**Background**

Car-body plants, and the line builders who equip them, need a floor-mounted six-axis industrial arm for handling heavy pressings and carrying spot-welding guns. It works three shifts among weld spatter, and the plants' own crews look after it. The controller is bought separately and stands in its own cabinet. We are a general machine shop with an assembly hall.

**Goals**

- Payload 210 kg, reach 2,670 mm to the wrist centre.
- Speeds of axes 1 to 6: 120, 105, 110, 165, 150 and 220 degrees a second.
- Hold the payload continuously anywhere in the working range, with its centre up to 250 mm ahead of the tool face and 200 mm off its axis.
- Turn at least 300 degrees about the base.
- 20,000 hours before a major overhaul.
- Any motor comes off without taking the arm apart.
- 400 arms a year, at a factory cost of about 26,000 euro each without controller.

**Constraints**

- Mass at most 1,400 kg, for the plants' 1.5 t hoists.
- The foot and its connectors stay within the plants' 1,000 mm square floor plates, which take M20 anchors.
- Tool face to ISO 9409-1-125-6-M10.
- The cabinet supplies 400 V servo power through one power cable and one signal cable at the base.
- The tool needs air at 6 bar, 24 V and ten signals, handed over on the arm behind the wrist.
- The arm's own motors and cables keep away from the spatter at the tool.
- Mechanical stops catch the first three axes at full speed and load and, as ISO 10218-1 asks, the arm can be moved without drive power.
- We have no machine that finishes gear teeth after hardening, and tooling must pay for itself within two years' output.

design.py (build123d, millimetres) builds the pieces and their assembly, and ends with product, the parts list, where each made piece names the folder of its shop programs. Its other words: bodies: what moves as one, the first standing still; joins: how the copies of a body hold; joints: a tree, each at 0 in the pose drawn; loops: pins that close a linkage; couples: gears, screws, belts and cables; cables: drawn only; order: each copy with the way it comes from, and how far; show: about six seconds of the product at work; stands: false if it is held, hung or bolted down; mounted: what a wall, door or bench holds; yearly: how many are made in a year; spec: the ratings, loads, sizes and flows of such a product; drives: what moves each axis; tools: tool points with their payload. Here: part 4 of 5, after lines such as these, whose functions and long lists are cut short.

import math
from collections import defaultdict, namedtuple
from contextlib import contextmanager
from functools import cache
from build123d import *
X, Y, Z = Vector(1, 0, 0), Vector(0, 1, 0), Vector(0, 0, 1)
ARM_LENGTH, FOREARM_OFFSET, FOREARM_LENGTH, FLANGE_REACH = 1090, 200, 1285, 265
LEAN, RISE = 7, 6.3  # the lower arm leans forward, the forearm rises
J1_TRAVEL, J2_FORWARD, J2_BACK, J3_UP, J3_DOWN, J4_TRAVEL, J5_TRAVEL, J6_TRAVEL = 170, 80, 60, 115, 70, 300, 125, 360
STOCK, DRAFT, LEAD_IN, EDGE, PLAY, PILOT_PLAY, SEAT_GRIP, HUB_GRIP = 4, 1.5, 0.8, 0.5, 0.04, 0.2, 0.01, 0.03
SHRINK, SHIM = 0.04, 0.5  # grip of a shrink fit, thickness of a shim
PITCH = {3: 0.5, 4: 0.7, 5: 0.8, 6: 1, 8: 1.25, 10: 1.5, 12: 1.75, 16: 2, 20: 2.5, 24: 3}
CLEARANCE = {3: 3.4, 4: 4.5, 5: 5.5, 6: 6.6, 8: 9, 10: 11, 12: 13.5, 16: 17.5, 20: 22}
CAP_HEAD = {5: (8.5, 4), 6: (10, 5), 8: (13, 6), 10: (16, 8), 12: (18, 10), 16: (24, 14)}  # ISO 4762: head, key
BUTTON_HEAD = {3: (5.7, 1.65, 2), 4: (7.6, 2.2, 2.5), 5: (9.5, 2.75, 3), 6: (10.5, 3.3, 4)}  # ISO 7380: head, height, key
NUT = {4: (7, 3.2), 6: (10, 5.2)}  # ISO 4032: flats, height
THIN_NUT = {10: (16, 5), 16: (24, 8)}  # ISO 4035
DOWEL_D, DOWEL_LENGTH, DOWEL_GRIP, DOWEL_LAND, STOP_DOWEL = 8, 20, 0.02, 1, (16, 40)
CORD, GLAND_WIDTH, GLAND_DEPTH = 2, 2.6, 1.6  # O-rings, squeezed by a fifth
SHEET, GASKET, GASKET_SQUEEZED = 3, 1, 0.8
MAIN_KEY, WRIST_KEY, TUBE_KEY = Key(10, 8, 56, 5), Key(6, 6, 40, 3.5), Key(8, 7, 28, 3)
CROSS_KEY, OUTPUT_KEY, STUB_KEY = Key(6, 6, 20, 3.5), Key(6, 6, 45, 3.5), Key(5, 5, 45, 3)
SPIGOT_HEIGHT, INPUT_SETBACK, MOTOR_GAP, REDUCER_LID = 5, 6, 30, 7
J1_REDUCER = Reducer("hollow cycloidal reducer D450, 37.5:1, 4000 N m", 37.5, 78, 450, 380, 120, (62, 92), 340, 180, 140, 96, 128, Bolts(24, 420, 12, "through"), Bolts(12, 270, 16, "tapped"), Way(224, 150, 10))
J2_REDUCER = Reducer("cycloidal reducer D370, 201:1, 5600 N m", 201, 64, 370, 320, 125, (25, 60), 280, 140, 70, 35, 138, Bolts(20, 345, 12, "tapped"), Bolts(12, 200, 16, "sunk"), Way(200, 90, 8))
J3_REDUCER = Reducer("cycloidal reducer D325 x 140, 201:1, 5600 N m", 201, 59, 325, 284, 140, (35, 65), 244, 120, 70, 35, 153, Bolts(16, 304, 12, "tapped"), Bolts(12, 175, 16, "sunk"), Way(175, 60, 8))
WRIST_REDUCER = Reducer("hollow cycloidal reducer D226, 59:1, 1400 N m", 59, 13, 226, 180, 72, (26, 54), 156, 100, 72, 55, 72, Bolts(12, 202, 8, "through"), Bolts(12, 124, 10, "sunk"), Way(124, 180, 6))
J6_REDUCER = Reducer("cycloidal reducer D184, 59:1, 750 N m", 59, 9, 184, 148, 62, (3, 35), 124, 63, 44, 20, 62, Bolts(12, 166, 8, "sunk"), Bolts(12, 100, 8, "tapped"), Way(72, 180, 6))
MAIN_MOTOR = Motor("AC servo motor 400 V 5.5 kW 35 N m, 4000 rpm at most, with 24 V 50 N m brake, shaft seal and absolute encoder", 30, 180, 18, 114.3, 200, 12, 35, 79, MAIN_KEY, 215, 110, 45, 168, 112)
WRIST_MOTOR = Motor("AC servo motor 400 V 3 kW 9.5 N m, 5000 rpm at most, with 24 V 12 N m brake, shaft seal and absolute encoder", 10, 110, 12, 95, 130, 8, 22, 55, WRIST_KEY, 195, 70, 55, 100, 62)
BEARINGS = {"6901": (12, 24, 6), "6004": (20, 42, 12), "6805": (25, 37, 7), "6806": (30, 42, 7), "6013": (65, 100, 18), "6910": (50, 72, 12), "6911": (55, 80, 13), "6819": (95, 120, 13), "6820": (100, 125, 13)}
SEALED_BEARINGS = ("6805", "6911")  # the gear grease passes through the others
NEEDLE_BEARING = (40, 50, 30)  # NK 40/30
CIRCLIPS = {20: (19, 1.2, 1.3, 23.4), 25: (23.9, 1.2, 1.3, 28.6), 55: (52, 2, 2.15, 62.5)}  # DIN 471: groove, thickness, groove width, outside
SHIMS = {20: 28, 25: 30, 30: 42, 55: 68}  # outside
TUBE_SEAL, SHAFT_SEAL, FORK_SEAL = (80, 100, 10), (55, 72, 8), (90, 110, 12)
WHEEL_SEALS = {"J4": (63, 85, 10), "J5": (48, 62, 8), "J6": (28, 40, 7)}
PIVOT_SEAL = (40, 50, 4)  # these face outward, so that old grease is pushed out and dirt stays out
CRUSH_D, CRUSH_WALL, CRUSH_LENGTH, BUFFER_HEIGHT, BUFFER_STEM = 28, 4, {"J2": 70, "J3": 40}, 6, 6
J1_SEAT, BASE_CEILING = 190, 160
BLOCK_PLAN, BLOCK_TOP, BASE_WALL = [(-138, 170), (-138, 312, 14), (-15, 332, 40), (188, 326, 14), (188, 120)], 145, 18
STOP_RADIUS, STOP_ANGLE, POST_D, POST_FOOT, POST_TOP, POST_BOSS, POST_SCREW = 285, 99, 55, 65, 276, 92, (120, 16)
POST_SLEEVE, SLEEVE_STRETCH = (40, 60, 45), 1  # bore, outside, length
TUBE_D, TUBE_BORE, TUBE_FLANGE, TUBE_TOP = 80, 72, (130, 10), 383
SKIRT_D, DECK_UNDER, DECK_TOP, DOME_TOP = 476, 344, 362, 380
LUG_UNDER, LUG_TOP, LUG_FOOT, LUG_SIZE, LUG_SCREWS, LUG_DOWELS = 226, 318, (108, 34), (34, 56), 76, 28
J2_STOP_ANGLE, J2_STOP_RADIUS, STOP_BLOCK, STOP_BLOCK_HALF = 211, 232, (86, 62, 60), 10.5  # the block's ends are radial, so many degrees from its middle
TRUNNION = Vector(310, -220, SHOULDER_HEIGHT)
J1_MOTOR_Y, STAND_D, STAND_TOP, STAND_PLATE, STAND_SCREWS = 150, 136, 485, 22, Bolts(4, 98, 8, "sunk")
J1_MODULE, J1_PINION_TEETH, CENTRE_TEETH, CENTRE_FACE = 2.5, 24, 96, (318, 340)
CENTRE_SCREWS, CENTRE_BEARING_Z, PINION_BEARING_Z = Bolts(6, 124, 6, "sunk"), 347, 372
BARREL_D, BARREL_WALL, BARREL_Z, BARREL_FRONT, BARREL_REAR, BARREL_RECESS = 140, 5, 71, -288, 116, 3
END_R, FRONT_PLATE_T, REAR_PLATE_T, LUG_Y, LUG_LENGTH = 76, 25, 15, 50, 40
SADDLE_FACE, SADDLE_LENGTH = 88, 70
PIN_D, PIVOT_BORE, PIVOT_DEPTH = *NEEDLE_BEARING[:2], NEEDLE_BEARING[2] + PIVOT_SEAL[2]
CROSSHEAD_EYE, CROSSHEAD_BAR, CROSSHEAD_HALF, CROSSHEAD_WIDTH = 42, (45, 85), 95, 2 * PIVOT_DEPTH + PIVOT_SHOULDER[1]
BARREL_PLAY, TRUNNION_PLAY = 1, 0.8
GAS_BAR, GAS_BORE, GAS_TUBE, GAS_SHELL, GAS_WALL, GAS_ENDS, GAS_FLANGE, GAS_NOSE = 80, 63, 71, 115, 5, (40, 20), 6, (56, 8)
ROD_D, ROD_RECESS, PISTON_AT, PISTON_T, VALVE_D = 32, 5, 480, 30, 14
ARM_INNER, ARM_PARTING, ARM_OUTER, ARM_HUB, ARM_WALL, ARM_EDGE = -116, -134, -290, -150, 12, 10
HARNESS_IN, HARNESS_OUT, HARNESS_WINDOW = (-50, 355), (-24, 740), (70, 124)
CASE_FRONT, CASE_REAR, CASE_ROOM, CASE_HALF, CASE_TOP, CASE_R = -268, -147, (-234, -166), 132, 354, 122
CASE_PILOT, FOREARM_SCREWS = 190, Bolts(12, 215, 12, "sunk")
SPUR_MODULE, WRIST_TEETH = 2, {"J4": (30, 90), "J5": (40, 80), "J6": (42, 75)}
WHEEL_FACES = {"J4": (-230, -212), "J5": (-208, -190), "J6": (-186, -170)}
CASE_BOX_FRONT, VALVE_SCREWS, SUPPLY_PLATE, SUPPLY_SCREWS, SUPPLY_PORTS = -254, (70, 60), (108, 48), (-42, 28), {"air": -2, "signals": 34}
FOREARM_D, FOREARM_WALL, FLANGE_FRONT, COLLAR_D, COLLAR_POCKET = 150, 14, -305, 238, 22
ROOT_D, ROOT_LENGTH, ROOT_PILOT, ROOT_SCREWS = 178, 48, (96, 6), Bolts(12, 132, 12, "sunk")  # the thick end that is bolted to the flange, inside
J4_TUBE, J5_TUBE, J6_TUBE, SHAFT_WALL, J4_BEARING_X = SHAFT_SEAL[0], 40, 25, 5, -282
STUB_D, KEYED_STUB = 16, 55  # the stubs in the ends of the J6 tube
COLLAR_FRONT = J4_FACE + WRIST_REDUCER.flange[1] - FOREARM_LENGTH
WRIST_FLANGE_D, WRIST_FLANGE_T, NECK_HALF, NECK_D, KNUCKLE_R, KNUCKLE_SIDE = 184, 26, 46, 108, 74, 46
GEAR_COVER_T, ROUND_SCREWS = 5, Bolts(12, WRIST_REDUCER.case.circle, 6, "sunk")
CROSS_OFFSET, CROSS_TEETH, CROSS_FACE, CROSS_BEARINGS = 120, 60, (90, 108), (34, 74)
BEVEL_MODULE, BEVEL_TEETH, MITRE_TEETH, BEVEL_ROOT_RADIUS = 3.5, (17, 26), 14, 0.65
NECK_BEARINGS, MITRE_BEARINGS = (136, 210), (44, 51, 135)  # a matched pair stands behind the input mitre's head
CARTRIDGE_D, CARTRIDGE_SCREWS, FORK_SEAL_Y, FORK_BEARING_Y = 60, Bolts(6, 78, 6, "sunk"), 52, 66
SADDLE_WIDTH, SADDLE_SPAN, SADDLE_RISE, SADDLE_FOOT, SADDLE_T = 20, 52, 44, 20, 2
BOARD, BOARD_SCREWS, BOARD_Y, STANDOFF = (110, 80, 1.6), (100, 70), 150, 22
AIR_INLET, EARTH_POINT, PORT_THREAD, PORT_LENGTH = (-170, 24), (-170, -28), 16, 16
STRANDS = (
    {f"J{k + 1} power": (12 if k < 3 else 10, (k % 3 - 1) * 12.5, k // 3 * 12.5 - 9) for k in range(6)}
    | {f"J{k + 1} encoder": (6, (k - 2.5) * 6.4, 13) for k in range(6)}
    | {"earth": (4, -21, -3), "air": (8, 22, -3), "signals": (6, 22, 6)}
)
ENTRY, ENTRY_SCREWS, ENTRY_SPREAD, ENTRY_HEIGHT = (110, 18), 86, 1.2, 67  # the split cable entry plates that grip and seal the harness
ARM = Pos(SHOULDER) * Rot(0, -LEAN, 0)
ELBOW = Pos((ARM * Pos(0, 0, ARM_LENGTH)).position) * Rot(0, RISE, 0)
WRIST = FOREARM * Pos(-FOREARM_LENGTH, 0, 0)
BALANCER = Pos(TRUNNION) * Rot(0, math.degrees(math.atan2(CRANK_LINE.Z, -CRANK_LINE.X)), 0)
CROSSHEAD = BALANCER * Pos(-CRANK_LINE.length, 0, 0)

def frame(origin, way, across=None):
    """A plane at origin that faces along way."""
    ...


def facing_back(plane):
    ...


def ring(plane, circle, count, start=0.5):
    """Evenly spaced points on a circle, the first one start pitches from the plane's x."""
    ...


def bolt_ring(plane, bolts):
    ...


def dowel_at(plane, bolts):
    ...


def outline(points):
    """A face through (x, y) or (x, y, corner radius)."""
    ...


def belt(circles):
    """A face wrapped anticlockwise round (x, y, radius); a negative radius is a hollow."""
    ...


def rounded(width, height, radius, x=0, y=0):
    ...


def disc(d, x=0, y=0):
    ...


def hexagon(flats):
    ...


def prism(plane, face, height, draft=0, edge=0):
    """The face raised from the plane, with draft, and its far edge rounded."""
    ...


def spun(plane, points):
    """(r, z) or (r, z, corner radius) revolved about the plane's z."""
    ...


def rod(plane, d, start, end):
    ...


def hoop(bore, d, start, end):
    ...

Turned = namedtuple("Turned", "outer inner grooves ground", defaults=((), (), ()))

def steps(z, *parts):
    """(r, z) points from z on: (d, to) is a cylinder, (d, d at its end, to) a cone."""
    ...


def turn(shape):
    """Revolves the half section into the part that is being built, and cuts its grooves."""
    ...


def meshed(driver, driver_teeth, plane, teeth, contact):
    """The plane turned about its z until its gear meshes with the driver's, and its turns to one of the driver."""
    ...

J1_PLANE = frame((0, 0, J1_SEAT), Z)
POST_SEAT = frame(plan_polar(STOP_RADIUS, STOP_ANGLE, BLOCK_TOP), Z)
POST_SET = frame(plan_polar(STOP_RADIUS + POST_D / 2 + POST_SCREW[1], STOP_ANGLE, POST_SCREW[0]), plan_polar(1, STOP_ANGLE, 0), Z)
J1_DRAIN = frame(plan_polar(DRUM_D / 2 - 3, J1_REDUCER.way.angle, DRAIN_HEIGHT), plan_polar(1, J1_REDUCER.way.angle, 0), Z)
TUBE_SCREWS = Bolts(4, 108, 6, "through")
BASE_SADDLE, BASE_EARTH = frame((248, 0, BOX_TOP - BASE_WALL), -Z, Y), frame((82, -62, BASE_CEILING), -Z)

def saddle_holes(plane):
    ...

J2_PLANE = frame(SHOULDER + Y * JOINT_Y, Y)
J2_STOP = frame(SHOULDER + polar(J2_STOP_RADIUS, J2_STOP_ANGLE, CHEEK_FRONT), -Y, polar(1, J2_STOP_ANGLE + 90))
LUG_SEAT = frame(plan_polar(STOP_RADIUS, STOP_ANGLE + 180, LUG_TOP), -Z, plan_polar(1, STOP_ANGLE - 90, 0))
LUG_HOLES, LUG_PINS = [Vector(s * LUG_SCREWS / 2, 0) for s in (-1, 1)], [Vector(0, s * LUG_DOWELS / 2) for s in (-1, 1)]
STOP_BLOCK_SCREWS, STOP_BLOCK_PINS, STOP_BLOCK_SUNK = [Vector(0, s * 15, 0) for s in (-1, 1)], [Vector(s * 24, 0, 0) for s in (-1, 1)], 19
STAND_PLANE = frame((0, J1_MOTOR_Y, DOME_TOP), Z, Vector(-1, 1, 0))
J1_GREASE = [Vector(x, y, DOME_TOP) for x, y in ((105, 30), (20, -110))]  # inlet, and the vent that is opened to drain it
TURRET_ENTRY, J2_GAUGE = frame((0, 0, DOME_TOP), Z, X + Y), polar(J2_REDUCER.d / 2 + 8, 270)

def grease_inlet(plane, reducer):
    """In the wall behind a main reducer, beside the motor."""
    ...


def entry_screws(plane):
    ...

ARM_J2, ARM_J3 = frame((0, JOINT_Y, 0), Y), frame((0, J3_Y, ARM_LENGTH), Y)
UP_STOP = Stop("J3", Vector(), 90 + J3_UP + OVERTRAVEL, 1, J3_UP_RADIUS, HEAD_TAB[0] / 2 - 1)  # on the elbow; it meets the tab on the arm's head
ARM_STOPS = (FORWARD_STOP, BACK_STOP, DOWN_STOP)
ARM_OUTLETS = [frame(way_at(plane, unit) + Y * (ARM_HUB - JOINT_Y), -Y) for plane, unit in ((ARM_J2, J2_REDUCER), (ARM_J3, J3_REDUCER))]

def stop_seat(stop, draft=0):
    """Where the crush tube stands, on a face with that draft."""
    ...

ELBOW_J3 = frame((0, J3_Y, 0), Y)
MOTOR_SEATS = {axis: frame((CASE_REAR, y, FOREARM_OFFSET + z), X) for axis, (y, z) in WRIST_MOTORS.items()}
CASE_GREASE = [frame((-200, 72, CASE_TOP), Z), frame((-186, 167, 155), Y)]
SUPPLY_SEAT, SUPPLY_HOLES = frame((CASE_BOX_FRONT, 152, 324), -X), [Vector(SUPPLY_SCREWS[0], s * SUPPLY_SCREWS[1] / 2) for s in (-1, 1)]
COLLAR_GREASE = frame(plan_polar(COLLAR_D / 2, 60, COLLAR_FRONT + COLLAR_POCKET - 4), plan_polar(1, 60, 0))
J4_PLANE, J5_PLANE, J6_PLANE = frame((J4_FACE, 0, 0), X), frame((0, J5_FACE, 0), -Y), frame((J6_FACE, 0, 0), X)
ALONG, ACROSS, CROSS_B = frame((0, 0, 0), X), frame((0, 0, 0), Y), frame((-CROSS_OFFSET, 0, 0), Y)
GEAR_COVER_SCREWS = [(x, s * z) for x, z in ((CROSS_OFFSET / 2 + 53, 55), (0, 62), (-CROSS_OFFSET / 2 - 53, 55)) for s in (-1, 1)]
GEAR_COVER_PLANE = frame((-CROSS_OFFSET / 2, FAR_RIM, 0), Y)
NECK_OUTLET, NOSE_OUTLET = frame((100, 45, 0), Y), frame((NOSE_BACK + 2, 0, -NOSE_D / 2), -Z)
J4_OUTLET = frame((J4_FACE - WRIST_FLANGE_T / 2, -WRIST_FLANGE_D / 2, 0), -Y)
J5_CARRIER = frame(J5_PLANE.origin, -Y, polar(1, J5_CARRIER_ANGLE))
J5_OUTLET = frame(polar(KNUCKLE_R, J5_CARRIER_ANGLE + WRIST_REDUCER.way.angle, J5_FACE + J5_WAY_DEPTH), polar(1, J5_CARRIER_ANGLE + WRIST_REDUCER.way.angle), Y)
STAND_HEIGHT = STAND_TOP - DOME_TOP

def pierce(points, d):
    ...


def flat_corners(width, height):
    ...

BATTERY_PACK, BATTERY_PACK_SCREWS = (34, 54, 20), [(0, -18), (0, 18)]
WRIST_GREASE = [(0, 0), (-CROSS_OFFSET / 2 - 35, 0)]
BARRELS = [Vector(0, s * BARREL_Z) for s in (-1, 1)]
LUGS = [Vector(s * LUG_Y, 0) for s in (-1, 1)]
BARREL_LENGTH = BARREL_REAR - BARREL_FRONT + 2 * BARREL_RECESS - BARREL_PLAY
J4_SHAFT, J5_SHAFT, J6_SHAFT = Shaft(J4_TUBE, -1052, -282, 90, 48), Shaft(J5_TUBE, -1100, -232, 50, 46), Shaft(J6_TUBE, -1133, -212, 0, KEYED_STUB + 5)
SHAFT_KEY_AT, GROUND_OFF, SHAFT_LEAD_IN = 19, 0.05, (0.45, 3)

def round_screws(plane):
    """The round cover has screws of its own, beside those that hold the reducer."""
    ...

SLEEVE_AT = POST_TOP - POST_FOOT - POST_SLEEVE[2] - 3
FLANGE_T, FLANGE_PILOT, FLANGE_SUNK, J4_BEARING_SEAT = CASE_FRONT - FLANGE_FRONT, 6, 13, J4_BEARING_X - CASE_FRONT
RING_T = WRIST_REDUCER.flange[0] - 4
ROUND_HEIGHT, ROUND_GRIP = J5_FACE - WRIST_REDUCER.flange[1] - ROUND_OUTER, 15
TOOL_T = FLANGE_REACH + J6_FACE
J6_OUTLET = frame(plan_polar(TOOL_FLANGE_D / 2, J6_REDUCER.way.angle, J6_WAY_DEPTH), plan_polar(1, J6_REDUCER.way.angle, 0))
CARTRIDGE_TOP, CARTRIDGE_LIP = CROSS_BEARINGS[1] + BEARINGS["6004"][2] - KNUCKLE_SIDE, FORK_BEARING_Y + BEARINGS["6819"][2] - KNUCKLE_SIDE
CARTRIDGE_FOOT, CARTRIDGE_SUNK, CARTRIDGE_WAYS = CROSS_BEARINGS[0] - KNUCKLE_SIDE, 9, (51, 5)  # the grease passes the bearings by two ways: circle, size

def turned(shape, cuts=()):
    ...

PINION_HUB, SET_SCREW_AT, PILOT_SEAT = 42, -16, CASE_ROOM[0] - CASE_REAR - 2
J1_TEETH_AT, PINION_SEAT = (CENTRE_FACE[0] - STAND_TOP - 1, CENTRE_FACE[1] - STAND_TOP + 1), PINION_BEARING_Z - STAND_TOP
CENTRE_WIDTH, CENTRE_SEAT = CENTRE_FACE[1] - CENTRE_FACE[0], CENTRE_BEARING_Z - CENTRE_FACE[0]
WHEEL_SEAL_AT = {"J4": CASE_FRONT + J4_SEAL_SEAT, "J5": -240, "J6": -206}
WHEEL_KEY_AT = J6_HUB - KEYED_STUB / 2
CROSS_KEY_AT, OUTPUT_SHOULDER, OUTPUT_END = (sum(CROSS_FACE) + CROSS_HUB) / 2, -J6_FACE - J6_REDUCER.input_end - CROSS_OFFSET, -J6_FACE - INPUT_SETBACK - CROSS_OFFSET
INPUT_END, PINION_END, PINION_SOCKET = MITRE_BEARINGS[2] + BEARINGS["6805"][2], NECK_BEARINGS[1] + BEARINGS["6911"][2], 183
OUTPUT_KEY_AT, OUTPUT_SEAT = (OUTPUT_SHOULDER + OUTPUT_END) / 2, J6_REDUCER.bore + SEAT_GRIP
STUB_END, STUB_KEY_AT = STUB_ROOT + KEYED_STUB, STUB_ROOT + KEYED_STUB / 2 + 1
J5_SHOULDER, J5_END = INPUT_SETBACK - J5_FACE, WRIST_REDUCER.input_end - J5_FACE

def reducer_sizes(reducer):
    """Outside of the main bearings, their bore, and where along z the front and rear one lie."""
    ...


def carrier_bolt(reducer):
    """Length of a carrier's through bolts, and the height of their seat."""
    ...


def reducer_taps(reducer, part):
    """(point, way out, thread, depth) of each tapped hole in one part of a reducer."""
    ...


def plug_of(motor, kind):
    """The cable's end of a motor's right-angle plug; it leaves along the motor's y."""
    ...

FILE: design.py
@cache
def make_bearing_part(code, part):
    """The balls in their cage are drawn as one ring, and seals are left off"""
    bore, d, width = BEARINGS[code]
    pitch, ball = (bore + d) / 2, min(0.14 * (d - bore), 0.3 * width)
    with BuildPart() as unit:
        if part != "cage":
            add(hoop(bore, pitch - ball, 0, width) if part == "inner ring" else hoop(pitch + ball, d, 0, width))
            chamfer(unit.edges().filter_by(GeomType.CIRCLE).filter_by(lambda e: round(2 * e.radius, 3) in (bore, d)), 0.3)
        with Locations((0, 0, width / 2)):
            Torus(pitch / 2, ball - PLAY / 4 * (part == "cage"), mode=Mode.ADD if part == "cage" else Mode.SUBTRACT)
    return unit.part


@cache
def make_screw(standard, m, length):
    with BuildPart() as part:
        shank = [(0, -length), (m / 2 - min(0.6, 0.12 * m), -length), (m / 2, min(0.6, 0.12 * m) - length), (m / 2, 0)]
        if standard == "ISO4762":
            (d, key), top = CAP_HEAD[m], m
            revolve(Plane.XZ * outline(shank + [(d / 2, 0), (d / 2, 0.9 * m), (0.44 * d, m), (0, m)]), Axis.Z)
        elif standard == "ISO7380":
            d, top, key = BUTTON_HEAD[m]
            revolve(Plane.XZ * outline(shank + [(d / 2, 0), (d / 2, 0.15 * top), (0.45 * d, 0.4 * top), (0.2 * d + 0.3, top), (0, top)]), Axis.Z)
        else:
            top, key = 0, m / 2
            revolve(Plane.XZ * outline(shank + [(0, 0)]), Axis.Z)
        extrude(Plane.XY.offset(top) * hexagon(key), -0.55 * (top or m), mode=Mode.SUBTRACT)
    return part.part


@cache
def make_nut(m):
    return prism(Plane.XY, (hexagon(NUT[m][0]) - disc(m)).face(), NUT[m][1])


@cache
def make_o_ring(bore):
    return Solid.make_torus((bore + CORD) / 2, CORD / 2)


GAS_FRONT, GAS_SEAT, ROD_FRONT = BARREL_FRONT - 1, BARREL_REAR + BARREL_RECESS - BARREL_PLAY / 2, CROSSHEAD_BAR[1] - ROD_RECESS


@cache
def make_gas_spring_cylinder():
    """About the trunnion. The gas fills the ring in front of the piston and the jacket round it; seals and the valve's passage are not drawn"""
    nose, end = BARREL_FRONT - FRONT_PLATE_T - GAS_NOSE[1], GAS_SEAT + GAS_FLANGE
    front, rear = GAS_FRONT + GAS_ENDS[0], end - GAS_ENDS[1]
    with BuildPart() as unit:
        turn(Turned(steps(nose, (GAS_NOSE[0] - PILOT_PLAY, GAS_FRONT), (GAS_SHELL, GAS_SEAT), (BARREL_D - 0.5, end), (VALVE_D, end + 6)), steps(nose, (ROD_D + PLAY, front), (GAS_BORE, rear), (0, end + 6))))
        add(hoop(GAS_TUBE, GAS_SHELL - 2 * GAS_WALL, front, rear), mode=Mode.SUBTRACT)
        add(rod(frame(Z * (front + 8), Y), 10, -GAS_TUBE / 2 - 4, GAS_TUBE / 2 + 4), mode=Mode.SUBTRACT)
        add(rod(frame(Y * (VALVE_D / 2 + 3), Z), 3, rear - 1, end + 1), mode=Mode.SUBTRACT)  # vent of the room behind the piston
    return unit.part


@cache
def make_gas_spring_rod():
    """About the crank pin."""
    return turned(Turned(steps(ROD_FRONT, (ROD_D, PISTON_AT), (GAS_BORE - PLAY, PISTON_AT + PISTON_T)), steps(ROD_FRONT, (16, ROD_FRONT + ROD_D), (0, PISTON_AT + PISTON_T))))


@cache
def make_needle_bearing():
    """Outer ring, needles and cage are drawn as one"""
    bore, d, width = NEEDLE_BEARING
    return turned(Turned(steps(0, (d, width)), steps(0, (bore + 1, 3), (bore + PLAY / 2, width - 3), (bore + 1, width))))


@cache
def make_shim(bore):
    return hoop(bore + 0.1, SHIMS[bore] - 0.1, 0, SHIM)


@cache
def make_stop_sleeve():
    bore, d, length = POST_SLEEVE
    return hoop(bore, d, 0, length)


@cache
def make_cable_entry():
    """Its two halves and their rubber inserts are drawn as one"""
    size, height = ENTRY
    with BuildPart() as part:
        add(prism(Plane.XY, rounded(size, size, 14), height, 0, 2))
        extrude(disc(TUBE_D + 4), TUBE_TOP - DOME_TOP + 1, mode=Mode.SUBTRACT)
        pierce(entry_screws(Plane.XY), CLEARANCE[5])
        for d, u, v in STRANDS.values():
            pierce([(u * ENTRY_SPREAD, v * ENTRY_SPREAD)], d)
    return part.part


@cache
def make_edge_grommet():
    window = lambda grow: rounded(HARNESS_WINDOW[0] + 2 * grow, HARNESS_WINDOW[1] + 2 * grow, 30 + grow)
    with BuildPart() as part:
        extrude(window(0), -ARM_WALL - 1)
        extrude(window(5), 2)
        extrude(window(-2), ARM_WALL + 1, both=True, mode=Mode.SUBTRACT)
    return part.part


@cache
def make_dowel(d, length):
    end = d / 10
    return spun(Plane.XY, [(0, 0), (d / 2 - end, 0), (d / 2, end), (d / 2, length - end), (d / 2 - end, length), (0, length)])


@cache
def make_diamond_pin():
    """Its free half is relieved toward and away from the pilot beside it, so it only clocks the joint"""
    half, land = DOWEL_D / 2, DOWEL_LAND / 2
    diamond = outline([(half - 1, 0), (land, half), (-land, half), (1 - half, 0), (-land, -half), (land, -half)]) & disc(DOWEL_D - PLAY)
    with BuildPart() as part:
        add(make_dowel(DOWEL_D + DOWEL_GRIP, DOWEL_LENGTH))
        add(prism(Plane.XY.offset(DOWEL_LENGTH / 2), (disc(2 * DOWEL_D) - diamond).face(), DOWEL_LENGTH), mode=Mode.SUBTRACT)
    return part.part


@cache
def make_key(key):
    reach = (key.length - key.width) / 2
    return prism(frame((0, 0, 0), X, Z), belt([(-reach, 0, key.width / 2), (reach, 0, key.width / 2)]), key.height)


@cache
def make_circlip(shaft):
    groove, thickness, _, d = CIRCLIPS[shaft]
    return hoop(groove, d, 0, thickness) - Solid.make_box(d, shaft / 8, 4, Plane((0, -shaft / 16, -1)))


@cache
def make_lip_seal(bore, d, width):
    """Its closed back lies on z = 0, and it opens toward +z."""
    r, t = bore / 2, min(2, (d - bore) / 8)
    return spun(Plane.XY, [(r - 0.2, width / 2), (r + t, 0), (d / 2, 0), (d / 2, width), (d / 2 - t, width), (d / 2 - t, t), (r + 1.5 * t, t), (r + t, width - 1)])


@cache
def make_buffer():
    return spun(Plane.XY, [(0, -BUFFER_STEM), *steps(-BUFFER_STEM, (CRUSH_D - 2 * CRUSH_WALL + 0.4, 0)), (CRUSH_D / 2, 0), (CRUSH_D / 2, BUFFER_HEIGHT, 3), (0, BUFFER_HEIGHT)])


@cache
def make_grease_nipple():
    return prism(Plane.XY, hexagon(10), 4) + spun(Plane.XY, [(0, -5), (4, -5), (4, 1), (2.4, 5.5), (3.3, 8, 1.5), (2, 10), (0, 10)])


@cache
def make_grease_plug(m):
    return rod(Plane.XY, m, -m, 0) - prism(Plane.XY, hexagon(m / 2), -m / 2)


@cache
def make_socket(socket):
    width, height = socket.cutout
    with BuildPart() as part:
        extrude(rounded(*socket.flange, 4), 4)
        extrude(rounded(width + 7, height + 7, 5), 27)
        extrude(Plane.XY.offset(12) * rounded(width - 1, height - 2, 3), 15, mode=Mode.SUBTRACT)
        extrude(rounded(width - 2, height - 4, 3), -18)
        pierce(flat_corners(*socket.screws), CLEARANCE[socket.m])
    return part.part


@cache
def make_air_fitting():
    with BuildPart() as part:
        extrude(hexagon(19), 5)
        add([rod(Plane.XY, PORT_THREAD, -PORT_LENGTH, 0), rod(Plane.XY, 14, 5, 16)])
        pierce([(0, 0)], STRANDS["air"][0])
    return part.part


@cache
def make_tool_socket():
    return spun(Plane.XY, [(0, -PORT_LENGTH), *steps(-PORT_LENGTH, (PORT_THREAD, 0), (20, 3), (16, 12)), (6.5, 12), (6.5, 5), (0, 5)])


@cache
def make_push_button():
    with BuildPart() as part:
        add(spun(Plane.XY, [(0, -14), (5, -14), (5, 0), (8, 0), (8, 4, 1), (4, 4), (4, 7, 1), (0, 7)]))
        extrude([Plane.XY.offset(-14) * rounded(0.6, 2.8, 0, x) for x in (-2, 2)], -5)
    return part.part


@cache
def make_thin_nut(m):
    return prism(Plane.XY, (hexagon(THIN_NUT[m][0]) - disc(m)).face(), THIN_NUT[m][1])


@cache
def make_standoff():
    return prism(Plane.XY, (hexagon(5.5) - disc(3)).face(), STANDOFF)


@cache
def make_battery_pack():
    with BuildPart() as part:
        add(prism(Plane.XY, rounded(*BATTERY_PACK[:2], 6), -BATTERY_PACK[2], 0, 3))
        add([rod(frame(p, Z), 3, -5, 0) for p in BATTERY_PACK_SCREWS], mode=Mode.SUBTRACT)
    return part.part


# ================================================================ placing
places, bodies, joins, couples = defaultdict(list), defaultdict(list), [], []
joints, bought, open_steps = [], {}, [[]]


def xyz(vector):
    return [round(v, 5) for v in Vector(vector)]


def on(link, plane):
    """A plane of a link, as it lies in the pose."""
    return Plane(link * plane.location)


def at(link, *point):
    return (link * Pos(*point)).position


def seats(plane, points):
    return [Plane(point, x_dir=plane.x_dir, z_dir=plane.z_dir) for point in points]


def local(plane, points):
    return [plane.from_local_coords(tuple(Vector(*point))) for point in points]


def place(name, body, *planes):
    copies = [f"{name}-{len(places[name]) + k + 1}" for k in range(len(planes))]
    places[name] += [plane.location for plane in planes]
    bodies[body] += copies
    return copies


def step(copies, way, travel):
    open_steps[-1].append({"put": copies, "from": xyz(way), "travel": travel} if open_steps[-1] else {"put": copies})


def fit(name, body, plane, way=1, travel=80, points=None):
    """Puts a piece in, or one at each point; way is a direction, or 1 or -1 along its own z."""
    copies = place(name, body, *(seats(plane, points) if points else [plane]))
    step(copies, way if isinstance(way, Vector) else plane.z_dir * way, travel)
    return copies if points else copies[0]


@contextmanager
def group(name, way, travel):
    """What is put inside is built aside first, and goes in as one."""
    open_steps.append([])
    yield
    inside = open_steps.pop()
    open_steps[0].append({"group": name, "steps": inside})
    step([f"@{name}"], way, travel)


def join(how, copy, *others):
    joins.extend([copy, other, how] for other in others)


def hinge(name, carrier, plane, travel=None):
    """The body of that name turns about the plane's z."""
    joints.append({"name": name, "type": "hinge", "on": carrier, "moves": name, "at": xyz(plane.origin), "axis": xyz(plane.z_dir)} | ({"range": [round(a, 1) for a in travel]} if travel else {}))


def couple(follows, drive, ratio, between, **words):
    couples.append({"follows": follows, "drive": drive, "ratio": ratio, "between": between, **words})


def share(body, drive):
    return f"{body} with {drive}"


def geared_to(body, carrier, plane, drives, ratio, gears):
    """In the wrist a gear's mate turns by the sum of several joints."""
    chain = [share(body, drive) for drive in drives[:-1]] + [body]
    for link, under, drive in zip(chain, [carrier] + chain, drives):
        hinge(link, under, plane)
        couple(link, drive, ratio, gears)
    return chain


def thread(point, way, m, depth, male=False):
    return {"male": male, "d": m, "pitch": PITCH[m], "from": xyz(point), "to": xyz(Vector(point) - way * depth)}


def screws(body, plane, points, m, length, standard="ISO4762"):
    """The heads bear on the plane, which faces the driver. Cap screws are class 12.9; all go in with thread locker."""
    name = f"{dict(ISO4762='Cap', ISO7380='Button', ISO4026='Set')[standard]} screw M{m}x{length}"
    bought[name] = {"bought": f"{standard} M{m}x{length}", "finish": "blackened steel"}
    return fit(name, body, plane, 1, length + 10, points)


def bolts(body, plane, pattern, length):
    return screws(body, plane, bolt_ring(plane, pattern), pattern.m, length)


def nuts(plane, points, m):
    bought[f"Nut M{m}"] = {"bought": f"ISO4032 M{m}"}
    fit(f"Nut M{m}", "base", plane, 1, 20, points)


def o_ring(bore, body, plane):
    """It lies on the floor of a rebate in that face."""
    bought[f"O-ring {bore}"] = {"bought": f"ORING {bore}x{CORD}", "material": "rubber NBR", "finish": "black rubber"}
    fit(f"O-ring {bore}", body, plane.offset(CORD / 2 - GLAND_DEPTH), 1, 20)


def dowel(body, plane, pattern, holder):
    pin = fit("Dowel", body, seats(plane, dowel_at(plane, pattern))[0].offset(-DOWEL_LENGTH / 2), 1, 30)
    join("press", pin, holder)


def stop_dowels(plane, points):
    """They take the blow on a stop, which its screws only hold down."""
    join("press", turret, *fit("Stop dowel", "J1", plane, 1, 50, local(plane.offset(-STOP_DOWEL[1] / 2), points)))


def shim(bore, body, plane, travel):
    """It lies behind the plane, and comes along the plane's z."""
    bought[f"Shim {bore}"] = {"bought": f"shim ring {bore}x{SHIMS[bore]}x{SHIM}, from a set of 0.1 to 1", "material": "spring steel", "finish": "steel"}
    fit(f"Shim {bore}", body, plane.offset(-SHIM), 1, travel)


def shimmed_circlip(shaft, body, plane):
    """The second shim of a bevel gear on that face, and the circlip that holds it."""
    shim(shaft, body, plane.offset(SHIM), 100)
    circlip(shaft, body, plane.offset(SHIM))


def seal(name, size, body, plane, holder, way=1, travel=40):
    """Its back lies on the plane."""
    bought[name] = {"bought": "shaft seal DIN 3760 A {}x{}x{}".format(*size), "material": "rubber NBR" if size in (TUBE_SEAL, FORK_SEAL) else "rubber FKM", "finish": "black rubber"}
    join("press", fit(name, body, plane, way, travel), holder)


def pivot_bearing(body, mouth, holder):
    """A needle bearing and its seal, in a bore whose mouth is that plane."""
    join("press", holder, fit("Needle bearing", body, mouth.offset(-PIVOT_DEPTH), 1, 50), fit("Pivot seal", body, mouth.offset(-PIVOT_SEAL[2]), 1, 20))


def bearing(code, inner_body, outer_body, plane, way, travel=80, cage_body=None):
    bore, d, width = BEARINGS[code]
    parts = []
    for part, body in (("inner ring", inner_body), ("outer ring", outer_body), ("cage", cage_body or inner_body)):
        bought[f"Bearing {code} {part}"] = {"bought": f"deep groove ball bearing {code}{'-2RS' * (code in SEALED_BEARINGS)} {bore}x{d}x{width}", "finish": "steel", "material": "bearing steel 100Cr6"}
        parts += place(f"Bearing {code} {part}", body, plane)
    step(parts, plane.z_dir * way, travel)
    return parts[:2]


def circlip(shaft, body, plane):
    bought[f"Circlip {shaft}"] = {"bought": f"circlip DIN 471 {shaft}", "material": "spring steel", "finish": "blackened steel", "flexible": True}
    return fit(f"Circlip {shaft}", body, plane, 1, 30)


def shaft_key(key, body, plane, d, middle):
    name = f"Key {key.width}x{key.height}x{key.length}"
    bought[name] = {"bought": f"parallel key DIN 6885 A {key.width}x{key.height}x{key.length}", "material": "steel C45", "finish": "steel"}
    return fit(name, body, Plane(plane.location * Pos(d / 2 - key.seat, 0, middle)), plane.x_dir, 20)


REDUCERS = {"J1": J1_REDUCER, "J2": J2_REDUCER, "J3": J3_REDUCER, "Wrist": WRIST_REDUCER, "J6": J6_REDUCER}
# A reducer's mass is shared out among its parts; the cycloid stage counts with the carrier that holds it
REDUCER_SHARES = {"case": 0.42, "carrier": 0.47, "input": 0.04, "main bearing": 0.033, "lip seal": 0, "O-ring": 0, "face O-ring": 0}
MOTORS = {"Main": MAIN_MOTOR, "Wrist": WRIST_MOTOR}
MOTOR_SHARES = {"frame": 0.24, "stator": 0.39, "rotor": 0.23, "brake": 0.1, "encoder": 0.03, "power plug": 0.004, "encoder plug": 0.001}


def reducer(size, case, carrier, drive):
    """Each of case, carrier and drive is (body, plane); the unit goes in with its output face first."""
    unit, name = REDUCERS[size], f"{size} reducer"
    for part, weight in REDUCER_SHARES.items():
        bought[f"{name} {part}"] = {"bought": unit.title, "material": "rubber NBR", "finish": "black rubber"}
        if weight:
            bought[f"{name} {part}"] |= {"grams": round(1000 * unit.kg * weight), "material": "bearing steel 100Cr6", "finish": PAINT if part == "case" else "steel"}
        if reducer_taps(unit, part):
            bought[f"{name} {part}"]["threads"] = [thread(*tap) for tap in reducer_taps(unit, part)]
    parts = {part: place(f"{name} {part}", *where) for part, where in (("case", case), ("carrier", carrier), ("input", drive), ("lip seal", case), ("O-ring", case), ("face O-ring", carrier))}
    parts["main bearing"] = place(f"{name} main bearing", case[0], *[case[1].offset(span[0]) for span in reducer_sizes(unit)[2:]])
    step([copy for copies in parts.values() for copy in copies], carrier[1].z_dir, unit.length)
    return {part: copies[0] for part, copies in parts.items()}


def clocked(case, carrier, unit):
    """The case, turned by whole screw pitches until its access holes lie over the carrier's bolts."""
    choices = [Plane(case.location * Rot(0, 0, 360 * k / unit.case.count)) for k in range(unit.case.count)]
    return min(choices, key=lambda plane: round(min((p - bolt_ring(carrier, unit.carrier)[0]).length for p in bolt_ring(plane, unit.carrier)), 3))


def motor(axis, body, plane, rotor_plane, *turning):
    """turning: the bodies from the frame to the rotor; the bearings run with the first and the last but one."""
    size = "Main" if axis < "J4" else "Wrist"
    unit, parts, swivel = MOTORS[size], {}, Rot(180 * (axis in ("J5", "J6")), 0, 0)
    plug_planes[axis] = {kind: Plane(plane.location * Pos(Z * plug_of(unit, kind)[0].Z) * swivel * Pos(-Z * plug_of(unit, kind)[0].Z)) for kind in ("power", "encoder")}
    spots = {"rotor": (turning[-1], rotor_plane)} | {f"{kind} plug": (body, spot) for kind, spot in plug_planes[axis].items()}
    bought[f"{size} motor bearing"] = {"bought": unit.title, "material": "bearing steel 100Cr6", "finish": "steel"}
    for carrier, z in ((turning[0], unit.flange - 2), (turning[-2:][0], unit.length - 8)):
        parts[z] = place(f"{size} motor bearing", carrier, plane.offset(z))[0]
    bought[f"{size} motor O-ring"] = {"bought": unit.title, "material": "rubber NBR", "finish": "black rubber"}
    parts["O-ring"] = place(f"{size} motor O-ring", body, plane)[0]
    for part, weight in MOTOR_SHARES.items():
        bought[f"{size} motor {part}"] = {"bought": unit.title, "grams": round(1000 * unit.kg * weight), "material": "steel C45", "finish": {"stator": "copper", "rotor": "steel", "brake": "steel"}.get(part, DARK)}
        parts[part] = place(f"{size} motor {part}", *spots.get(part, (body, plane)))[0]
    step(list(parts.values()), plane.z_dir, unit.shaft_length + 20)
    return parts


def motor_screws(unit, body, plane):
    screws(body, plane, ring(plane.offset(unit.flange), unit.circle, 4), unit.m, unit.flange + unit.m)


def grease(body, inlet=None, outlet=None):
    for name, port in (("Grease nipple", inlet), ("Grease plug", outlet)):
        if port:
            fit(name, body, port, 1, 20)


def grease_flow(inlet, outlet):
    return {"of": "grease", "bar": 0.3, "in": xyz(inlet.offset(-12).origin), "out": xyz(outlet.offset(-12).origin), "bore": 3}


def crush_tube(stop, body, seat):
    length = CRUSH_LENGTH[stop.axis]
    copy = fit(f"{stop.axis} crush tube", body, seat, 1, 20)
    screws(body, seat, [seat.offset(CRUSH_WALL).origin], 8, 16)
    open_steps[-1][-1]["travel"] += length
    join("press", fit("Buffer", body, seat.offset(length), 1, 14), copy)


def cover(name, body, plane, points, thickness=SHEET, length=10):
    copy = fit(name, body, plane)
    screws(body, plane, local(plane.offset(thickness), points), 5, length, "ISO7380")
    return copy


def harness_saddle(body, plane):
    fit("Harness saddle", body, plane, 1, 20)
    screws(body, plane, saddle_holes(plane.offset(SADDLE_T)), 6, 12)


def cable_entry(body, plane):
    fit("Cable entry", body, plane, 1, 30)
    screws(body, plane, entry_screws(plane.offset(ENTRY[1])), 5, 25, "ISO7380")


def bulkhead(name, body, plane, point):
    """A fitting in the sheet that lies on the plane."""
    fit(name, body, plane, 1, 30, local(plane.offset(SHEET), [point]))
    fit("Fitting nut", body, facing_back(plane), 1, 30, local(plane, [point]))


PAINT, DARK = "#eeb069 paint", "#37383c paint"
motors, motor_planes, plug_planes, flows = {}, {}, {}, []

# ---------------------------------------------------------------- base and axis 1
base = fit("Base", "base", Plane.XY)
post = fit("Stop post", "base", Plane(POST_SEAT.offset(POST_FOOT - BLOCK_TOP).origin), 1, 110)
screws("base", POST_SET, [POST_SET.origin], 10, POST_SCREW[1], "ISO4026")
join("press", fit("Stop sleeve", "base", POST_SEAT.offset(POST_FOOT - BLOCK_TOP + SLEEVE_AT), 1, 60), post)
fit("Drain plug", "base", J1_DRAIN, 1, 30)
dowel("base", J1_PLANE, J1_REDUCER.carrier, base)
with group("swivel", Z, 200):
    turret = fit("Turret", "J1", Plane.XY)
    stop_dowels(LUG_SEAT, LUG_PINS)
    fit("Stop lug", "J1", frame(LUG_SEAT.origin + LUG_SEAT.y_dir * LUG_SIZE[1] / 2, -LUG_SEAT.y_dir, LUG_SEAT.x_dir), -Z)
    screws("J1", LUG_SEAT, local(LUG_SEAT.offset(LUG_FOOT[1] - 17), LUG_HOLES), 16, 40)
    with group("J1 gearing", -Z, 150):
        unit = reducer("J1", ("J1", J1_PLANE), ("base", J1_PLANE), ("J1 input", J1_PLANE))
        centre = Plane.XY.offset(CENTRE_FACE[0])
        centre_gear = fit("Centre gear", "J1 input", centre)
        bolts("J1 input", centre.offset(CENTRE_WIDTH - 7), CENTRE_SCREWS, 25)
        inner, outer = bearing("6820", "J1 input", "J1", Plane.XY.offset(CENTRE_BEARING_Z), 1)
    bolts("J1", facing_back(J1_PLANE.offset(J1_REDUCER.flange[0])), J1_REDUCER.case, 50)
join("press", inner, centre_gear)
ceiling = frame((0, 0, BASE_CEILING), -Z)
bolts("base", ceiling, J1_REDUCER.carrier, 55)
o_ring(TUBE_D + 1, "base", ceiling)
fit("Cable tube", "base", facing_back(ceiling), -1, 260)
bolts("base", ceiling.offset(TUBE_FLANGE[1]), TUBE_SCREWS, 20)
screws("base", BASE_EARTH, [BASE_EARTH.origin], 6, 12)
seal("Cable tube seal", TUBE_SEAL, "J1", facing_back(Plane.XY.offset(DOME_TOP)), turret, -1)
cable_entry("J1", TURRET_ENTRY)
hinge("J1", "base", J1_PLANE, (-J1_TRAVEL, J1_TRAVEL))
hinge("J1 input", "J1", J1_PLANE)
couple("J1 input", "J1", -J1_REDUCER.ratio, [unit["input"], unit["case"]], unit=True)

motor_planes["J1"] = STAND_PLANE.offset(STAND_HEIGHT)
rotor, ratio = meshed(centre, CENTRE_TEETH, motor_planes["J1"], J1_PINION_TEETH, Vector(0, J1_MODULE * CENTRE_TEETH / 2, CENTRE_FACE[0]))
with group("J1 pinion", Z, 90):
    pinion = fit("J1 pinion", "J1 rotor", rotor)
    inner, outer = bearing("6911", "J1 rotor", "J1", rotor.offset(PINION_SEAT), 1, 120)
    circlip(55, "J1 rotor", rotor.offset(PINION_SEAT + BEARINGS["6911"][2]))
join("press", inner, pinion)
o_ring(BEARINGS["6911"][1] + 1, "J1", STAND_PLANE)
fit("Motor stand", "J1", STAND_PLANE, 1, 120)
bolts("J1", STAND_PLANE.offset(STAND_HEIGHT - 19), STAND_SCREWS, 100)
motors["J1"] = motor("J1", "J1", motor_planes["J1"], rotor, "J1 rotor")
motor_screws(MAIN_MOTOR, "J1", motor_planes["J1"])
geared_to("J1 rotor", "J1", rotor, ["J1 input"], ratio, [pinion, centre_gear])
grease("J1", *seats(Plane.XY, J1_GREASE))
flows.append(grease_flow(Plane(J1_GREASE[0]), J1_DRAIN.offset(-12)))

# ---------------------------------------------------------------- lower arm, axes 2 and 3
stop_dowels(J2_STOP, STOP_BLOCK_PINS)
fit("Stop block", "J1", J2_STOP)
screws("J1", J2_STOP, local(J2_STOP.offset(STOP_BLOCK[2] - STOP_BLOCK_SUNK), STOP_BLOCK_SCREWS), 12, 60)
J3_PLANE, units = on(ELBOW, ELBOW_J3), {}
with group("lower arm", -Y, 300):
    arm = fit("Lower arm", "J2", Plane(ARM))
    for stop in ARM_STOPS:
        crush_tube(stop, "J2", on(ARM, stop_seat(stop, DRAFT)))
    for axis, body, plane, seat in (("J2", "J1", J2_PLANE, on(ARM, ARM_J2)), ("J3", "J3", J3_PLANE, on(ARM, ARM_J3))):
        length, seat_height = carrier_bolt(REDUCERS[axis])
        dowel("J2", seat, REDUCERS[axis].carrier, arm)
        units[axis] = reducer(axis, (body, clocked(plane, seat, REDUCERS[axis])), ("J2", seat), (f"{axis} rotor", plane))
        bolts("J2", seat.offset(seat_height), REDUCERS[axis].carrier, length)
bolts("J1", J2_PLANE.offset(J2_REDUCER.length + MOTOR_GAP), J2_REDUCER.case, 110)
with group("elbow", Y, 200):
    elbow = fit("Elbow housing", "J3", Plane(ELBOW))
    crush_tube(UP_STOP, "J3", on(ELBOW, stop_seat(UP_STOP)))
bolts("J3", J3_PLANE.offset(J3_REDUCER.length + MOTOR_GAP - 13), J3_REDUCER.case, 110)
hinge("J2", "J1", J2_PLANE, (LEAN - J2_FORWARD, LEAN + J2_BACK))
hinge("J3", "J2", J3_PLANE, (-J3_DOWN - LEAN - RISE, J3_UP - LEAN - RISE))
for axis, body, plane, sense, port in (("J2", "J1", J2_PLANE, 1, ARM_OUTLETS[0]), ("J3", "J3", J3_PLANE, -1, ARM_OUTLETS[1])):
    seat = plane.offset(REDUCERS[axis].length + MOTOR_GAP)
    motor_planes[axis] = frame(seat.origin, Y, seat.x_dir * sense)
    motors[axis] = motor(axis, body, motor_planes[axis], seat, f"{axis} rotor")
    motor_screws(MAIN_MOTOR, body, motor_planes[axis])
    inlet = seats(plane, [grease_inlet(plane, REDUCERS[axis])])[0]
    grease(body, inlet)
    grease("J2", outlet=on(ARM, port))
    flows.append(grease_flow(inlet, on(ARM, port)))
    hinge(f"{axis} rotor", body, plane)
    couple(f"{axis} rotor", axis, sense * REDUCERS[axis].ratio, [units[axis]["input"], units[axis]["carrier" if axis == "J2" else "case"]], unit=True)

# ---------------------------------------------------------------- the wrist's gear trains, turned into mesh from the tool flange back
along, across, cross_b, j4_face, j5_face, j6_face = (on(WRIST, p) for p in (ALONG, ACROSS, CROSS_B, J4_PLANE, J5_PLANE, J6_PLANE))
out_mitre, j5_gear = facing_back(along.offset(-CROSS_OFFSET)), facing_back(across)
cross_b, ratio_b = meshed(out_mitre, MITRE_TEETH, cross_b, MITRE_TEETH, at(WRIST, -CROSS_OFFSET - 20, 20, 0))
cross_a, ratio_a = meshed(cross_b, CROSS_TEETH, across, CROSS_TEETH, at(WRIST, -CROSS_OFFSET / 2, CROSS_FACE[0], 0))
in_mitre, ratio_6 = meshed(cross_a, MITRE_TEETH, along, MITRE_TEETH, at(WRIST, 20, 20, 0))
j5_pinion, ratio_5 = meshed(j5_gear, BEVEL_TEETH[1], along, BEVEL_TEETH[0], at(WRIST, BEVEL_TEETH[1], -BEVEL_TEETH[0], 0))
shafts = {axis: plane.offset(FOREARM_LENGTH) for axis, plane in (("J4", along), ("J5", j5_pinion), ("J6", in_mitre))}
wheel_planes, wheels = {axis: plane.offset(WHEEL_FACES[axis][0]) for axis, plane in shafts.items()}, {}

# ---------------------------------------------------------------- forearm with its three shafts, one inside the other
forearm = shafts["J4"]
dowel("J3", facing_back(forearm.offset(CASE_FRONT)), FOREARM_SCREWS, elbow)
o_ring(CASE_PILOT + 1, "J3", facing_back(forearm.offset(CASE_FRONT)))
# The shafts' four bearings stand in a row between the flange's shoulder and this shim, which is chosen to leave them 0.05 to 0.1 of end play
shim(30, "J3", facing_back(forearm.offset(CASE_ROOM[1] + BEARINGS["6004"][2])), 120)

with group("forearm", -forearm.z_dir, 200):
    forearm_casting = fit("Forearm", "J3", forearm)
    dowel("J3", forearm.offset(FLANGE_FRONT), ROOT_SCREWS, forearm_casting)
    holder = fit("Forearm flange", "J3", forearm.offset(CASE_FRONT))  # on flange sealant, which is not drawn
    bolts("J3", forearm.offset(CASE_FRONT + FLANGE_PILOT - FLANGE_SUNK), ROOT_SCREWS, 60)
    housing = "J3"
    for axis, shaft, code in (("J4", J4_SHAFT, "6013"), ("J5", J5_SHAFT, "6910"), ("J6", J6_SHAFT, "6806")):
        body, seat = f"{axis} shaft", J4_BEARING_X if axis == "J4" else WHEEL_FACES[axis][0] - 4 - BEARINGS[code][2]
        seal(f"{axis} wheel seal", WHEEL_SEALS[axis], housing, forearm.offset(WHEEL_SEAL_AT[axis]), holder)
        with group(body, forearm.z_dir, 1100):
            wheels[axis] = fit(f"{axis} wheel", body, wheel_planes[axis])
            inner, outer = bearing(code, body, housing, shafts[axis].offset(seat), -1)
            if axis == "J6":
                shaft_key(STUB_KEY, body, wheel_planes[axis], STUB_D, WHEEL_KEY_AT)
            join("press", wheels[axis], inner, fit(body, body, shafts[axis].offset(shaft.front), -1))
        if axis == "J4":  # the seal goes on over a fitting sleeve, which keeps its lip off the keyseat
            seal("J4 shaft seal", SHAFT_SEAL, "J3", facing_back(forearm.offset(COLLAR_FRONT + COLLAR_POCKET + SHAFT_SEAL[2])), forearm_casting, 1, 100)
        if axis != "J6":
            shaft_key(TUBE_KEY, body, shafts[axis], shaft.d, shaft.front + SHAFT_KEY_AT)
        housing, holder = body, wheels[axis]
    inner, outer = bearing("6004", "J6 shaft", "J3", forearm.offset(CASE_ROOM[1]), 1)
    join("press", inner, wheels["J6"])
heads = facing_back(forearm.offset(FLANGE_FRONT + FLANGE_SUNK))
for way in (-1, 1):  # they come in from above and below, between flange and collar
    screws("J3", heads, [p for p in bolt_ring(heads, FOREARM_SCREWS) if way * (p - heads.origin).dot(forearm.y_dir) > 0], 12, 40)
    open_steps[-1][-1] = {"put": open_steps[-1][-1]["put"], "path": [xyz(heads.z_dir * 80), xyz(forearm.y_dir * way * 200)]}

# ---------------------------------------------------------------- wrist body, axis 4
with group("wrist", -along.z_dir, 300):
    wrist_body = fit("Wrist body", "J4", Plane(WRIST))
    with group("bevel pinions", along.z_dir, 220):
        bevel_pinion = fit("J5 bevel pinion", "J5 shaft", j5_pinion)
        shim(55, "J5 shaft", along.offset(NECK_BEARINGS[0]), 110)
        for x in NECK_BEARINGS:  # the reducer's spigot keeps their outer rings in
            inner, outer = bearing("6911", "J5 shaft", "J4", along.offset(x), 1, 110)
            join("press", inner, bevel_pinion)
            if x == NECK_BEARINGS[0]:
                fit("Bearing spacer", "J5 shaft", along.offset(x + BEARINGS["6911"][2]), 1, 110)
        shimmed_circlip(55, "J5 shaft", along.offset(PINION_END))
        rings = [bearing("6805", "J6 shaft", "J5 shaft", along.offset(x), -1) for x in reversed(MITRE_BEARINGS[:2])]
        with group("input mitre", -along.z_dir, 210):
            input_mitre = fit("Input mitre", "J6 shaft", in_mitre)
            shim(25, "J6 shaft", along.offset(MITRE_BEARINGS[0]), 170)
            shaft_key(STUB_KEY, "J6 shaft", in_mitre, STUB_D, STUB_KEY_AT)
        rings.append(bearing("6805", "J6 shaft", "J5 shaft", along.offset(MITRE_BEARINGS[2]), 1, 120, share("J6 shaft", "J5")))
        shimmed_circlip(25, "J6 shaft", along.offset(INPUT_END))
        join("press", input_mitre, *[inner for inner, outer in rings])
        join("press", bevel_pinion, *[outer for inner, outer in rings])
    dowel("J4", j4_face, WRIST_REDUCER.carrier, wrist_body)
    with group("J4 reducer", j4_face.z_dir, 100):
        units["J4"] = reducer("Wrist", ("J3", j4_face), ("J4", j4_face), ("J4 shaft", j4_face))
        fit("Collar ring", "J3", j4_face.offset(WRIST_REDUCER.flange[0]), -1)
    WRIST_BOLT, WRIST_BOLT_SEAT = carrier_bolt(WRIST_REDUCER)
    bolts("J4", j4_face.offset(WRIST_BOLT_SEAT), WRIST_REDUCER.carrier, WRIST_BOLT)
bolts("J3", facing_back(j4_face.offset(WRIST_REDUCER.flange[0] - RING_T + 9)), WRIST_REDUCER.case, 60)
inlet = on(forearm.location, COLLAR_GREASE)
grease("J3", inlet)
grease("J4", outlet=on(WRIST, J4_OUTLET))
flows.append(grease_flow(inlet, on(WRIST, J4_OUTLET)))
for port in (NECK_OUTLET, J5_OUTLET):
    grease("J4", outlet=on(WRIST, port))

# ---------------------------------------------------------------- tilting housing, axis 5
tilting = fit("Tilting housing", "J5", Plane(WRIST), -along.z_dir, 250)
j5_carrier = on(WRIST, J5_CARRIER)
dowel("J4", j5_carrier, WRIST_REDUCER.carrier, wrist_body)
with group("J5 reducer", j5_face.z_dir, 150):
    bevel_gear = fit("J5 bevel gear", "J5 input", j5_gear)
    shim(55, "J5 input", j5_gear.offset(J5_SHOULDER), 90)
    shaft_key(TUBE_KEY, "J5 input", j5_gear, WRIST_REDUCER.bore, J5_SHOULDER + 30)
    units["J5"] = reducer("Wrist", ("J5", j5_face), ("J4", j5_carrier), ("J5 input", j5_face))
    shimmed_circlip(55, "J5 input", j5_gear.offset(J5_END))
bolts("J4", j5_face.offset(WRIST_BOLT_SEAT), WRIST_REDUCER.carrier, WRIST_BOLT)
round_cover = j5_face.offset(WRIST_REDUCER.flange[1])
bolts("J5", round_cover, WRIST_REDUCER.case, 40)
fit("Round cover", "J5", round_cover)
screws("J5", round_cover, round_screws(round_cover.offset(ROUND_GRIP)), ROUND_SCREWS.m, 25)

# ---------------------------------------------------------------- the cross shafts that carry axis 6 round axis 5
cross_mitres, cross_gears = {}, {}
seal("Fork seal", FORK_SEAL, "J5", across.offset(FORK_SEAL_Y), tilting, 1, 80)
for body, housing, plane, seat in (("cross A", "J4", cross_a, across), ("cross B", "J5", cross_b, on(WRIST, CROSS_B))):
    with group(body, Y, 120):
        cartridge = fit("Bearing cartridge", housing, seat.offset(KNUCKLE_SIDE))
        if housing == "J4":  # flange sealant, which is not drawn, closes this cartridge's seat
            inner, outer = bearing("6819", "J4", "J5", seat.offset(FORK_BEARING_Y), -1)
            join("press", inner, cartridge)
        rings = [bearing("6004", body, housing, seat.offset(CROSS_BEARINGS[0]), -1)]
        with group(f"{body} mitre", -Y, 100):
            cross_mitres[body] = fit("Cross mitre", body, plane)
            shim(20, body, plane.offset(CROSS_BEARINGS[0]), 90)
        rings.append(bearing("6004", body, housing, seat.offset(CROSS_BEARINGS[1]), 1))
        join("press", cross_mitres[body], *[inner for inner, outer in rings])
        join("press", cartridge, *[outer for inner, outer in rings])
        shaft_key(CROSS_KEY, body, plane, BEARINGS["6004"][0], CROSS_KEY_AT)
    bolts(housing, seat.offset(KNUCKLE_SIDE + CARTRIDGE_LIP + 4 - CARTRIDGE_SUNK), CARTRIDGE_SCREWS, 40)
for body, plane in (("cross A", cross_a), ("cross B", cross_b)):
    cross_gears[body] = fit("Cross gear", body, plane.offset(CROSS_FACE[0]))
    join("press", cross_gears[body], cross_mitres[body])
    shimmed_circlip(20, body, plane.offset(CROSS_FACE[1]))
gear_cover = on(WRIST, GEAR_COVER_PLANE)
fit("Gear cover gasket", "J5", gear_cover)
cover("Gear cover", "J5", gear_cover.offset(GASKET_SQUEEZED), GEAR_COVER_SCREWS, GEAR_COVER_T, 12)
grease("J5", *seats(gear_cover, local(gear_cover.offset(GASKET_SQUEEZED + GEAR_COVER_T), WRIST_GREASE)))
grease("J5", outlet=on(WRIST, NOSE_OUTLET))

# ---------------------------------------------------------------- axis 6 and the tool flange
with group("J6 reducer", -j6_face.z_dir, 150):
    units["J6"] = reducer("J6", ("J5", j6_face), ("J6", j6_face), ("J6 input", j6_face))
    with group("output mitre", j6_face.z_dir, 100):
        output_mitre = fit("Output mitre", "J6 input", out_mitre)
        shim(20, "J6 input", out_mitre.offset(OUTPUT_SHOULDER), 80)
        shaft_key(OUTPUT_KEY, "J6 input", out_mitre, J6_REDUCER.bore, OUTPUT_KEY_AT)
    join("press", output_mitre, units["J6"]["input"])
    shimmed_circlip(20, "J6 input", out_mitre.offset(OUTPUT_END))
tool = facing_back(j6_face)
bolts("J5", tool.offset(-J6_REDUCER.flange[0] - 9), J6_REDUCER.case, 35)
with group("tool flange", tool.z_dir, 40):
    flange = fit("Tool flange", "J6", tool)
    dowel("J6", j6_face, J6_REDUCER.carrier, flange)
bolts("J6", tool.offset(TOOL_T - 9), J6_REDUCER.carrier, 25)
grease("J6", outlet=on(tool.location, J6_OUTLET))
# J5 and J6 share the nipple in the gear cover. With one plug out at a time, new grease passes a cartridge and a bevel room, and leaves through that reducer's carrier
flows += [grease_flow(gear_cover.offset(9), outlet) for outlet in (on(WRIST, J5_OUTLET), on(tool.location, J6_OUTLET))]

hinge("J4", "J3", j4_face, (-J4_TRAVEL, J4_TRAVEL))
hinge("J5", "J4", across, (-J5_TRAVEL, J5_TRAVEL))
hinge("J6", "J5", j6_face, (-J6_TRAVEL, J6_TRAVEL))
for body, carrier, plane, ratio, unit, output in (("J4 shaft", "J3", along, WRIST_REDUCER.ratio, "J4", "carrier"), ("J5 input", "J4", j5_gear, WRIST_REDUCER.ratio - 1, "J5", "case"), ("J6 input", "J5", out_mitre, -J6_REDUCER.ratio, "J6", "carrier")):
    hinge(body, carrier, plane)
    couple(body, unit, ratio, [units[unit]["input"], units[unit][output]], unit=True)
geared_to("J5 shaft", "J4", along, ["J5 input"], ratio_5, [bevel_pinion, bevel_gear])
geared_to("cross B", "J5", cross_b, ["J6 input"], ratio_b, [cross_mitres["cross B"], output_mitre])
geared_to("cross A", "J5", cross_a, ["cross B"], ratio_a, [cross_gears["cross A"], cross_gears["cross B"]])
j6_turns = geared_to("J6 shaft", "J4", along, ["J5", "cross A"], ratio_6, [input_mitre, cross_mitres["cross A"]])
wheel_turns = {"J4": ["J4 shaft"], "J5": ["J4", "J5 shaft"], "J6": ["J4", *j6_turns]}

# ---------------------------------------------------------------- wrist motors, behind the elbow
for axis, (teeth, wheel_teeth) in WRIST_TEETH.items():
    seat = on(ELBOW, frame(MOTOR_SEATS[axis].origin, X, -Y if axis == "J4" else Y))
    rotor, ratio = meshed(wheel_planes[axis], wheel_teeth, seat, teeth, (seat.origin + wheel_planes[axis].origin) / 2)
    body, motor_planes[axis] = f"{axis} rotor", seat
    with group(f"{axis} motor", seat.z_dir, 120):
        motors[axis] = motor(axis, "J3", seat, rotor, *geared_to(body, "J3", rotor, wheel_turns[axis], ratio, [f"{axis} pinion-1", wheels[axis]]))
        pinion = fit(f"{axis} pinion", body, rotor, -1, 70)
        if axis == "J4":
            inner, outer = bearing("6901", body, "J3", seat.offset(PILOT_SEAT - BEARINGS["6901"][2]), -1, 20)
            join("press", inner, pinion)
        set_screw = frame(rotor.from_local_coords((WRIST_MOTOR.shaft / 2 + WRIST_KEY.height - WRIST_KEY.seat + 8, 0, SET_SCREW_AT)), rotor.x_dir, rotor.z_dir)
        screws(body, set_screw, [set_screw.origin], 6, 8, "ISO4026")
    motor_screws(WRIST_MOTOR, "J3", seat)
grease("J3", *[on(ELBOW, plane) for plane in CASE_GREASE])
supply = on(ELBOW, SUPPLY_SEAT)
with group("supply plate", Y, 120):
    fit("Supply plate", "J3", supply)
    for name, port in (("Air fitting", "air"), ("Tool socket", "signals")):
        bulkhead(name, "J3", supply, (SUPPLY_PORTS[port], 0))
screws("J3", supply, local(supply.offset(SHEET), SUPPLY_HOLES), 5, 10, "ISO7380")

# ---------------------------------------------------------------- balancer: it is pinned on empty, and charged afterwards
barrel_axis, rod_axis = on(BALANCER, ALONG), on(CROSSHEAD, ALONG)
front, rear = barrel_axis.offset(BARREL_FRONT - FRONT_PLATE_T), barrel_axis.offset(BARREL_REAR + REAR_PLATE_T)
with group("balancer", barrel_axis.z_dir, 700):
    flanks = [frame(barrel_axis.origin, barrel_axis.z_dir, Y * s) for s in (1, -1)]
    saddles = [fit("Trunnion saddle", "balancer", flanks[0].offset(-SADDLE_LENGTH / 2))]
    barrels = fit("Barrel", "balancer", barrel_axis, -Y, 120, local(barrel_axis.offset(GAS_SEAT - BARREL_LENGTH), BARRELS))
    saddles.append(fit("Trunnion saddle", "balancer", flanks[1].offset(-SADDLE_LENGTH / 2), -Y))
    for plane, saddle in zip(flanks, saddles):
        lugs = [fit("Barrel lug", "balancer", end, plane.x_dir) for end in (facing_back(plane.offset(BARREL_FRONT + LUG_LENGTH)), plane.offset(BARREL_REAR - LUG_LENGTH))]
        for copy in [saddle] + lugs:
            join("weld", copy, *barrels)
        pivot_bearing("balancer", frame(TRUNNION + plane.x_dir * SADDLE_FACE, plane.x_dir), saddle)
    fit("Front plate", "balancer", front, -1)
    screws("balancer", facing_back(front), local(front, LUGS), 16, 50)
    for offset in BARRELS:
        halves = (("Gas spring cylinder", "balancer", barrel_axis), ("Gas spring rod", "rods", rod_axis))
        step([place(name, body, *seats(line, local(line, [offset])))[0] for name, body, line in halves], barrel_axis.z_dir, 600)
    with group("crosshead", -rod_axis.z_dir, 60):
        eye = on(CROSSHEAD, frame(Y * CROSSHEAD_WIDTH / 2, -Y))
        head = fit("Crosshead", "rods", eye)
        for mouth in (facing_back(eye), eye.offset(CROSSHEAD_WIDTH)):
            pivot_bearing("rods", mouth, head)
        grease("rods", on(CROSSHEAD, frame(Z * CROSSHEAD_EYE, Z)))
    screws("rods", facing_back(rod_axis), local(rod_axis.offset(CROSSHEAD_BAR[0]), BARRELS), 16, 55)
    fit("Rear plate", "balancer", facing_back(rear), -1)
    screws("balancer", rear, local(rear, LUGS), 16, 45)
